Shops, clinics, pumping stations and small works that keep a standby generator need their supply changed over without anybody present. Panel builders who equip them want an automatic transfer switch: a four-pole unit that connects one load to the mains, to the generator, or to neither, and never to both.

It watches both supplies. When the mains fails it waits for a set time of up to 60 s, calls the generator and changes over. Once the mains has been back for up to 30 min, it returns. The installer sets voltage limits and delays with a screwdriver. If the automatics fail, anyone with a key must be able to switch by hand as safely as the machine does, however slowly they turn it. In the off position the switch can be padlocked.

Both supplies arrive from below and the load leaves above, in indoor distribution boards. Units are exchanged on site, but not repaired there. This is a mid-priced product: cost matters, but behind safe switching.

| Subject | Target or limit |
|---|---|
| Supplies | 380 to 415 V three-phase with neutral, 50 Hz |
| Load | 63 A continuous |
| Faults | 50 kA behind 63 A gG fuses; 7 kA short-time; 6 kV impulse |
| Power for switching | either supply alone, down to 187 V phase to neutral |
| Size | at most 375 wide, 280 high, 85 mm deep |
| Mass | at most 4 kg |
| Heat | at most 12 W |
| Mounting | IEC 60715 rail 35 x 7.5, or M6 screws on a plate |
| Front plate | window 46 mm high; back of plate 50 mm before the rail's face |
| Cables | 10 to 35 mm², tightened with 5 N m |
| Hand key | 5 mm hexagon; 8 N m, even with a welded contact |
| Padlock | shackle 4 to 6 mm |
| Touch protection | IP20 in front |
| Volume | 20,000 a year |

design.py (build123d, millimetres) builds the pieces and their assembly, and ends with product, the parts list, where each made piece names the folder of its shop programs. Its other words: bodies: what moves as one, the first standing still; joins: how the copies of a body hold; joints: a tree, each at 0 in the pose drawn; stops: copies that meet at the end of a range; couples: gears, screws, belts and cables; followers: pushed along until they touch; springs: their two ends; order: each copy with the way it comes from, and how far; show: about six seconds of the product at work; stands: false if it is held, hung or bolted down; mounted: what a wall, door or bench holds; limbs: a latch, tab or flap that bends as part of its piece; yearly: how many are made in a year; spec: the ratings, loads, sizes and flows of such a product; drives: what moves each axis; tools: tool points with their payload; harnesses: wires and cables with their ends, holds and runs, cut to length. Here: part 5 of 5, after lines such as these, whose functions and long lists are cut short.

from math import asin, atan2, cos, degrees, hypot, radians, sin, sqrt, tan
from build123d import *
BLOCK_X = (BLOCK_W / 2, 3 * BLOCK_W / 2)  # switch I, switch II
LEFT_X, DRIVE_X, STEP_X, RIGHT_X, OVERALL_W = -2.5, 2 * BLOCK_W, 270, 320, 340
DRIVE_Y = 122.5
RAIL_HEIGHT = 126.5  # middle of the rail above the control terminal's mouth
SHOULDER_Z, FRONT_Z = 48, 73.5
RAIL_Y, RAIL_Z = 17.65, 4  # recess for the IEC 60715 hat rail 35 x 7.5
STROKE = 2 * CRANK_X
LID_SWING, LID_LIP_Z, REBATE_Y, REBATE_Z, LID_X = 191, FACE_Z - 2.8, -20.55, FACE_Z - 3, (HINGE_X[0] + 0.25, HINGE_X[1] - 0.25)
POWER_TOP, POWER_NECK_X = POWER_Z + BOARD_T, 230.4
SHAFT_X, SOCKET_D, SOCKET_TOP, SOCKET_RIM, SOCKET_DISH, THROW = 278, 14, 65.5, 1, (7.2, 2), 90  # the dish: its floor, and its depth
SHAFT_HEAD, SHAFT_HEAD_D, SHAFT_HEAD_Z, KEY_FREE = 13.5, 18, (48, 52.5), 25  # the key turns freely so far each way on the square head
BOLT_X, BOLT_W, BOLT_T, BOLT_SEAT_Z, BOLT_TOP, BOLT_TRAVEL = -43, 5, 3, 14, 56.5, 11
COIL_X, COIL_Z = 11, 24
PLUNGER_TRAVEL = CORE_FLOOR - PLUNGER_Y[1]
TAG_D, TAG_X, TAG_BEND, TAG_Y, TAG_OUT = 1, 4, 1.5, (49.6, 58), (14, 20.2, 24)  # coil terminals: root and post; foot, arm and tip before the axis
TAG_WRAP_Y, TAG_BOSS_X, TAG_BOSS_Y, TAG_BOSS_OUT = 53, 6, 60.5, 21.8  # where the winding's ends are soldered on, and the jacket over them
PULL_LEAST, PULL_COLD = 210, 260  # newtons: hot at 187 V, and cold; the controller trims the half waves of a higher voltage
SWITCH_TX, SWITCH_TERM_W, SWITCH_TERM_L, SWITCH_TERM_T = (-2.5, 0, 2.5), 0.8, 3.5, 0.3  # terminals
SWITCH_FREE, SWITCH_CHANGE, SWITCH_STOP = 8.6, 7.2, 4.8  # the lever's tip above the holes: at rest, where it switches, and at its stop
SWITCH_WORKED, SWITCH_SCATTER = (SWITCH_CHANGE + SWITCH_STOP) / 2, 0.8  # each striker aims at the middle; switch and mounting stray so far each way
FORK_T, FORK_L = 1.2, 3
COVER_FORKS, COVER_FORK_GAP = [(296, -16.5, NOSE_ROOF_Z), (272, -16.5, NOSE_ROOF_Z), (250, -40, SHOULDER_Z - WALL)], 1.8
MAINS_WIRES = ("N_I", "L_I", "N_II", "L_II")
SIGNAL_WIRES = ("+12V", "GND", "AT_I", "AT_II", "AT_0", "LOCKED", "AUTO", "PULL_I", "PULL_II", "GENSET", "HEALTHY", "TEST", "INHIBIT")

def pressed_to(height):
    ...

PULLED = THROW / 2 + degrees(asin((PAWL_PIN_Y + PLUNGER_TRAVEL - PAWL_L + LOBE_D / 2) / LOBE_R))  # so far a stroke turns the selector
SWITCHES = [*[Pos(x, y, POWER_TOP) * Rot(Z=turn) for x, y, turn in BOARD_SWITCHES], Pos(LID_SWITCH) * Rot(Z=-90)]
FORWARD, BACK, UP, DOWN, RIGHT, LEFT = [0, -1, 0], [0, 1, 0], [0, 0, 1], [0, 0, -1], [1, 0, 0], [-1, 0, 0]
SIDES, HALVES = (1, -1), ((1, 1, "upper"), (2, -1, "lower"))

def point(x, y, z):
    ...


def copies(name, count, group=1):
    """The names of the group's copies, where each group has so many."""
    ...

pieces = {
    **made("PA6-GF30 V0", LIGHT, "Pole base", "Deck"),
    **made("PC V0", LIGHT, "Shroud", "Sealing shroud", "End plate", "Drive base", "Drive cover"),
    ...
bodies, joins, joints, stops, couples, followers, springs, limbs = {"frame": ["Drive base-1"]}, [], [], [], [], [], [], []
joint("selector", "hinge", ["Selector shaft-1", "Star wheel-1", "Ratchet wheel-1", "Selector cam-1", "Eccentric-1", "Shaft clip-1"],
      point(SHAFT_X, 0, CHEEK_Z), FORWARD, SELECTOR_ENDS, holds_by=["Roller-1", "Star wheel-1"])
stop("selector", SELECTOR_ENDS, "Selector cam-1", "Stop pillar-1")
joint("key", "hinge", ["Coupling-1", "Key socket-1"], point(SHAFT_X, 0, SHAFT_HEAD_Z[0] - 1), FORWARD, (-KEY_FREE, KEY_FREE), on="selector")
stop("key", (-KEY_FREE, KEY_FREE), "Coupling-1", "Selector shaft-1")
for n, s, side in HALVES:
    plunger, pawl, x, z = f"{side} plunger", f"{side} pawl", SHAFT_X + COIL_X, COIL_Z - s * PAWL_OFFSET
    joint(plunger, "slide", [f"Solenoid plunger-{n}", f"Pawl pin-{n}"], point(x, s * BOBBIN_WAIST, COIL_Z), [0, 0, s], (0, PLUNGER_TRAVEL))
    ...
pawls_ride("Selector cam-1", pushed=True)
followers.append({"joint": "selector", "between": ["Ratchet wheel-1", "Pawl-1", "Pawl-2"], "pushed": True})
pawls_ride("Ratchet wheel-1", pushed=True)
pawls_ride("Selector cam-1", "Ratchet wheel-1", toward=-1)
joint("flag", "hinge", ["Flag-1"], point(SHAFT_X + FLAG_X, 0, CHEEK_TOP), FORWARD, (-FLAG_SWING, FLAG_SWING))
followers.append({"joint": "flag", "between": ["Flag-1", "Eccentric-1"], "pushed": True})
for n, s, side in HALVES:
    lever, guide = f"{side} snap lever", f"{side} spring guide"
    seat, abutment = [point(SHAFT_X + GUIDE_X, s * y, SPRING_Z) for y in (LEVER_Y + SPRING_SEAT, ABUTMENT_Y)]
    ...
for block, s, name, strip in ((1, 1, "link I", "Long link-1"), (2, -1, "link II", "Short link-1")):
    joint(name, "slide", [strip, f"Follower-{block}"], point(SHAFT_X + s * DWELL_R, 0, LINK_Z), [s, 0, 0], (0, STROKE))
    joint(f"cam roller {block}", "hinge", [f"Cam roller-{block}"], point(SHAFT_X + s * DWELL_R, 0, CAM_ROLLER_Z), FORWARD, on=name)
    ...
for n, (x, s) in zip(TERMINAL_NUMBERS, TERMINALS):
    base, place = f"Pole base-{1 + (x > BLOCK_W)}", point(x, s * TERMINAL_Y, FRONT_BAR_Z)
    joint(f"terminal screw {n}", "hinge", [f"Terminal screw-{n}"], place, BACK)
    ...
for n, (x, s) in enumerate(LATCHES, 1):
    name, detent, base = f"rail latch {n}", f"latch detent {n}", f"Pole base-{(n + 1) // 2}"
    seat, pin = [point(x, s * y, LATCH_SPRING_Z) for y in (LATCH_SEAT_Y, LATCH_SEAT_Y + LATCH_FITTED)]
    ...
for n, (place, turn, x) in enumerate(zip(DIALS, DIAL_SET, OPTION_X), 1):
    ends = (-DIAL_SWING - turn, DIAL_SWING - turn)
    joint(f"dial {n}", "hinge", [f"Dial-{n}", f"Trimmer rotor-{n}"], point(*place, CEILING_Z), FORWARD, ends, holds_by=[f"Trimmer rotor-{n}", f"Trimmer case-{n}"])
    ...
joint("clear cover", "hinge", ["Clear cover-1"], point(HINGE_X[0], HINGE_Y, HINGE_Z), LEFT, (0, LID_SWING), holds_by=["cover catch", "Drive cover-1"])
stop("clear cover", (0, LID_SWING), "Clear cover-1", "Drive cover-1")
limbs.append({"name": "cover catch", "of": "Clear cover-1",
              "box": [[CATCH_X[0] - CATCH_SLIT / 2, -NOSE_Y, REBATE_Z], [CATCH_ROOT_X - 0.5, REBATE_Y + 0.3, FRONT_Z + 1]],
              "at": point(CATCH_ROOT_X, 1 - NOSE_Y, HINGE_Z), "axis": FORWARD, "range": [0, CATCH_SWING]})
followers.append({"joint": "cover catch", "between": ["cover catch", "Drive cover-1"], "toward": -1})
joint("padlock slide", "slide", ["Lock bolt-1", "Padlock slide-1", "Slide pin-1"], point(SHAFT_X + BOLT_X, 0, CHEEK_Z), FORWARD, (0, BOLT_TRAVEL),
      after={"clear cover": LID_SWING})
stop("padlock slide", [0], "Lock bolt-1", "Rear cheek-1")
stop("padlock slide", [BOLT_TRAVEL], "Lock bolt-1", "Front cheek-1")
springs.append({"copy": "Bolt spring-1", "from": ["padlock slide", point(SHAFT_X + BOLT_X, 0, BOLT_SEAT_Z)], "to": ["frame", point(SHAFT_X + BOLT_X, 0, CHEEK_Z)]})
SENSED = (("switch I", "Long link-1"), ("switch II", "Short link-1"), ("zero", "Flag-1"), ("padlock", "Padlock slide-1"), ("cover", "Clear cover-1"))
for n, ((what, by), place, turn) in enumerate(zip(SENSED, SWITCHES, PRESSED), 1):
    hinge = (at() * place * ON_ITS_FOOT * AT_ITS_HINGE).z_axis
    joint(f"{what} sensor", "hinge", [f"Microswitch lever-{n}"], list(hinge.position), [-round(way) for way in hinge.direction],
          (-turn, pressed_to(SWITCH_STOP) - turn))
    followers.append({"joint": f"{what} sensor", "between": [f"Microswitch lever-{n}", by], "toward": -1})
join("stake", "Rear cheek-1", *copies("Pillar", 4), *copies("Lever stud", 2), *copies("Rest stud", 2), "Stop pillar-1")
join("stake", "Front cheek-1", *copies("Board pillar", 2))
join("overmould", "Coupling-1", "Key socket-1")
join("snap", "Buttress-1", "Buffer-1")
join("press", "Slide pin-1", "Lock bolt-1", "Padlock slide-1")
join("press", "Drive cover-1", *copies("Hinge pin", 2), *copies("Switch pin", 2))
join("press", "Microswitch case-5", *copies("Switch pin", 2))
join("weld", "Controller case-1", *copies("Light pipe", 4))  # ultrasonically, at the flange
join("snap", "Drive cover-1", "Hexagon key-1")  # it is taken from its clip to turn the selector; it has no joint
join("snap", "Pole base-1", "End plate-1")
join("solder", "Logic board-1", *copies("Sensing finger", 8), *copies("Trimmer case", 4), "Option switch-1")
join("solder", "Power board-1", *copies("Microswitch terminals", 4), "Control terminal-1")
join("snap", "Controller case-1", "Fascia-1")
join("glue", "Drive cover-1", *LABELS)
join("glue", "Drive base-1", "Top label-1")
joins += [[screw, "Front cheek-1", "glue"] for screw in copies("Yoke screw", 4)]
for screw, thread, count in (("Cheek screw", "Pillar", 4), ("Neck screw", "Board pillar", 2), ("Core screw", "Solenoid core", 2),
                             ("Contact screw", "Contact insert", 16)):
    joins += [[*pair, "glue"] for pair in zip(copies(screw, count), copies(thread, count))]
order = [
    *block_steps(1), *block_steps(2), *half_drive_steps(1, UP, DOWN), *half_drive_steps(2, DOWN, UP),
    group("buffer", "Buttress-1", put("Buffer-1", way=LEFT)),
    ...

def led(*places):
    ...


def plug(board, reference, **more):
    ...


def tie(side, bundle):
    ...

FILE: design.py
def coil_leads(n, s, reference, nets):
    """Soldered to the coil's two posts, and glued to its jacket beside them."""
    z, leads = COIL_Z + (TAG_BOSS_OUT + TAG_OUT[2]) / 2, ((TAG_X, 16.5, [-0.9, 0, -0.45 * s]), (-TAG_X, 10.5, [-0.5, 0, -0.85 * s]))[::s]
    posts = {f"post {k}": {"on": terminal, "by": "solder", "at": point(SHAFT_X + COIL_X + x, s * TAG_Y[1], z), "out": out}
             for k, (terminal, (x, length, out)) in enumerate(zip(copies("Coil terminal", 2, n), leads), 1)}
    return {"name": f"Coil leads {n}", "after": "@power board", "ends": {**posts, "power": plug("Power", reference)},
            "holds": {"dab": {"by": "glue", "on": f"Coil jacket-{n}", "at": point(279, s * 49.5, 46.5), "along": [-0.75, 0, -0.65 * s]}},
            "runs": [*[[post, length, "dab"] for post, (x, length, out) in zip(posts, leads)],
                     {"via": ["dab", 47, *led((274, s * 45.5, 46.5), (267, s * 39.5, 42), (257, s * 40, 37), (252, s * 45, 35.5)), "power"], "cover": "sleeve"}],
            "wires": [[net, f"{post}.1", f"power.{pin}", "AWG22 red", 0.8] for post, (pin, net) in zip(posts, nets.items())]}


RAINBOW = ("red", "black", "brown", "orange", "yellow", "green", "blue", "violet", "grey", "white", "brown", "orange", "yellow")
COMMON, OPEN = [point(*(SWITCHES[4] * Pos(x, 0, -SWITCH_TERM_L)).position) for x in SWITCH_TX[:2]]
# Mains wires and coil leads list the mean heating current of their 18.5 A pulses
harnesses = [
    {"name": "Mains", "after": "Logic screw-5",
     "ends": {"logic": plug("Logic", "J1", out=FORWARD), "power": plug("Power", "J1")},
     "holds": {"tie": tie(1, 4.2), "dab": {"by": "glue", "on": "Power board-1", "at": point(222, 56, POWER_TOP + 2.2), "along": UP}},
     "runs": [["logic", 68, *led((167, 9, 61), (178, 6, 58), (191, 6, 58), (201, 11, 57)), "tie",
               55, *led((214.5, 18.5, 47.5), (214.5, 24, 42), (216, 42, 38)), "dab", 55, *led((227, 76, 40), (241, 86, 40)), "power"]],
     "wires": [[net, f"logic.{k + 1}", f"power.{2 * k + 1}", f"AWG20 {colour}", 0.8]
               for k, (net, colour) in enumerate(zip(MAINS_WIRES, ("blue", "brown", "white", "black")))]},
    {"name": "Signals", "after": "Logic screw-5",
     "ends": {"logic": plug("Logic", "J2"), "power": plug("Power", "J2")},
     "holds": {"tie": tie(-1, 3.5)},
     "runs": [["logic", 21, "tie", 50, *led((214.5, -18.5, 47.5), (214.5, -24, 42), (217, -38, 38)), "power"]],
     "wires": [[net, f"logic.{k}", f"power.{k}", f"AWG28 {colour}", 0.03] for k, (net, colour) in enumerate(zip(SIGNAL_WIRES, RAINBOW), 1)]},
    coil_leads(1, 1, "J3", {1: "COIL_II", 3: "DC_PLUS_II"}),
    coil_leads(2, -1, "J4", {1: "DC_PLUS_I", 3: "COIL_I"}),
    {"name": "Cover switch", "after": "Microswitch terminals-5",
     "ends": {"switch": {"on": "Microswitch terminals-5", "by": "solder", "at": [(a + b) / 2 for a, b in zip(COMMON, OPEN)], "out": BACK,
                         "pins": {"1": COMMON, "2": OPEN}},
              "power": plug("Power", "J5", after="Logic screw-5")},
     "holds": {f"fork {n}": {"by": "Drive cover-1", "at": point(x, y, z - FORK_T), "along": RIGHT} for n, (x, y, z) in enumerate(COVER_FORKS, 1)},
     "runs": [{"via": ["switch", 34, *led((310, -14, 44), (304, -16.5, 55)), "fork 1", 25, "fork 2",
                       50, *led((262, -18, 50), (260, -28, 44.5), (257, -39, 44.5)), "fork 3",
                       110, *led((236, -46, 43), (234, -75, 43), (228, -88, 43), (222, -78, 44)), "power"], "cover": "twisted"}],
     "wires": [["UNLOCKED", "switch.1", "power.1", "AWG26 red", 0.03], ["ENABLE", "switch.2", "power.2", "AWG26 white", 0.03]]},
]


def pulse(side, start, way):
    """A solenoid takes up its pawl's play and pulls the selector over the star's crest; the snap springs throw it home, and the plunger drops back."""
    plunger = f"{side} plunger"
    return [{"move": {plunger: 1.2}, "seconds": 0.1, "steady": True},
            {"move": {plunger: PLUNGER_TRAVEL, "selector": start + way * (PULLED + 3)}, "seconds": 0.5, "steady": True},
            {"move": {"selector": start + way * THROW}, "seconds": 0.2}, {"move": {plunger: 0}, "seconds": 0.3}]


# Electrics
# Supplies I and II: 3 x 415 V and neutral, 63 A, on the lower terminals; the installer bridges the upper ones, pole to pole, for the load.
# Sensing: eight screwed fingers carry both supplies to the logic board, which measures them through high-voltage resistors.
# Mains: one phase of each supply goes through a T3.15 A fuse of 10 kA to the power board, where either gives 12 V (2 W); supercapacitors bridge 90 s.
# Coil leads: 18.5 A for 60 ms; each solenoid has its own bridge, gate driver and transistor on the supply that it pulls toward, so the supplies meet nowhere.
# One pulse makes one step; a coil that stays on blows the fuse.
# Sensors: the I, II, zero and padlock switches stand on the power board; padlock and cover switch cut off both gate drivers.
# Earth: none. The coils are moulded in, the supplies' copper keeps 8 from the enclosed steel frame, and the coupling insulates the key socket from it.
# Signals: 12 V, seven inputs and four commands join the boards; the control terminal has generator start, fault contact and two inputs.
product = {
    "name": "Automatic transfer switch, four poles, 63 A",
    "yearly": 20000,
    "pieces": pieces, "bodies": bodies, "joins": joins, "joints": joints, "stops": stops, "limbs": limbs,
    "couples": couples, "followers": followers, "springs": springs, "order": order, "harnesses": harnesses,
    "drives": [{"joint": f"{side} plunger", "by": [f"Solenoid coil-{n}", f"Solenoid plunger-{n}"], "rated": PULL_LEAST, "peak": PULL_COLD,
                "speed": 800, "brake": False} for n, s, side in HALVES],
    "show": [
        *pulse("upper", 0, 1), *pulse("lower", THROW, -1), *pulse("lower", 0, -1),
        {"move": {"clear cover": LID_SWING}, "seconds": 0.6},
        {"move": {"key": KEY_FREE}, "seconds": 0.2},
        {"move": {"selector": 0, "key": KEY_FREE - THROW / 2}, "seconds": 0.6},
        {"move": {"padlock slide": BOLT_TRAVEL}, "seconds": 0.4},
        {"move": {"padlock slide": 0}, "seconds": 0.4},
        {"move": {"clear cover": 0}, "seconds": 0.7},
    ],
    "stands": False,
    "mounted": ["Drive base-1", "Pole base-1", "Pole base-2"],
    "spec": {
        "size": [OVERALL_W, FRONT_Z, RAIL_HEIGHT + DRIVE_Y],
        "grams": 3500,
        "volts": 415, "amps": 63, "hz": 50, "ka": 7, "bil_kv": 6, "watts_lost": 10.5, "cooling": "AN", "ip": 20,
        # On a hinge, newtons are N mm; the selector's are what it takes beyond its snap springs
        "work": [*[{"drive": f"{side} plunger", "by": "motor", "out": "selector", "travel": PULLED, "newtons": 200, "rated": PULL_LEAST} for n, s, side in HALVES],
                 *[{"drive": "selector", "by": "hand", "out": name, "travel": STROKE, "newtons": 50} for name in ("link I", "link II")],
                 *[{"drive": "selector", "by": "hand", "out": f"{what} sensor", "travel": pressed_to(SWITCH_CHANGE - SWITCH_SCATTER), "newtons": 3}
                   for what, by in SENSED[:2]]],
        "loads": [{"joint": "selector", "newton_metres": 8}, {"joint": "key", "newton_metres": 8}, {"joint": "terminal screw 1", "newton_metres": 5}],
        "mates": [[f"Pole base-{n}", "DIN foot", point(x, 0, RAIL_Z), FORWARD] for n, x in enumerate(BLOCK_X, 1)],
        "swap": {"pull": FORWARD, "grip": "Controller case-1", "release": "rail latch 2", "live": False, "tools": True},  # all four latches are parked, and the unit pulls straight off
    },
}
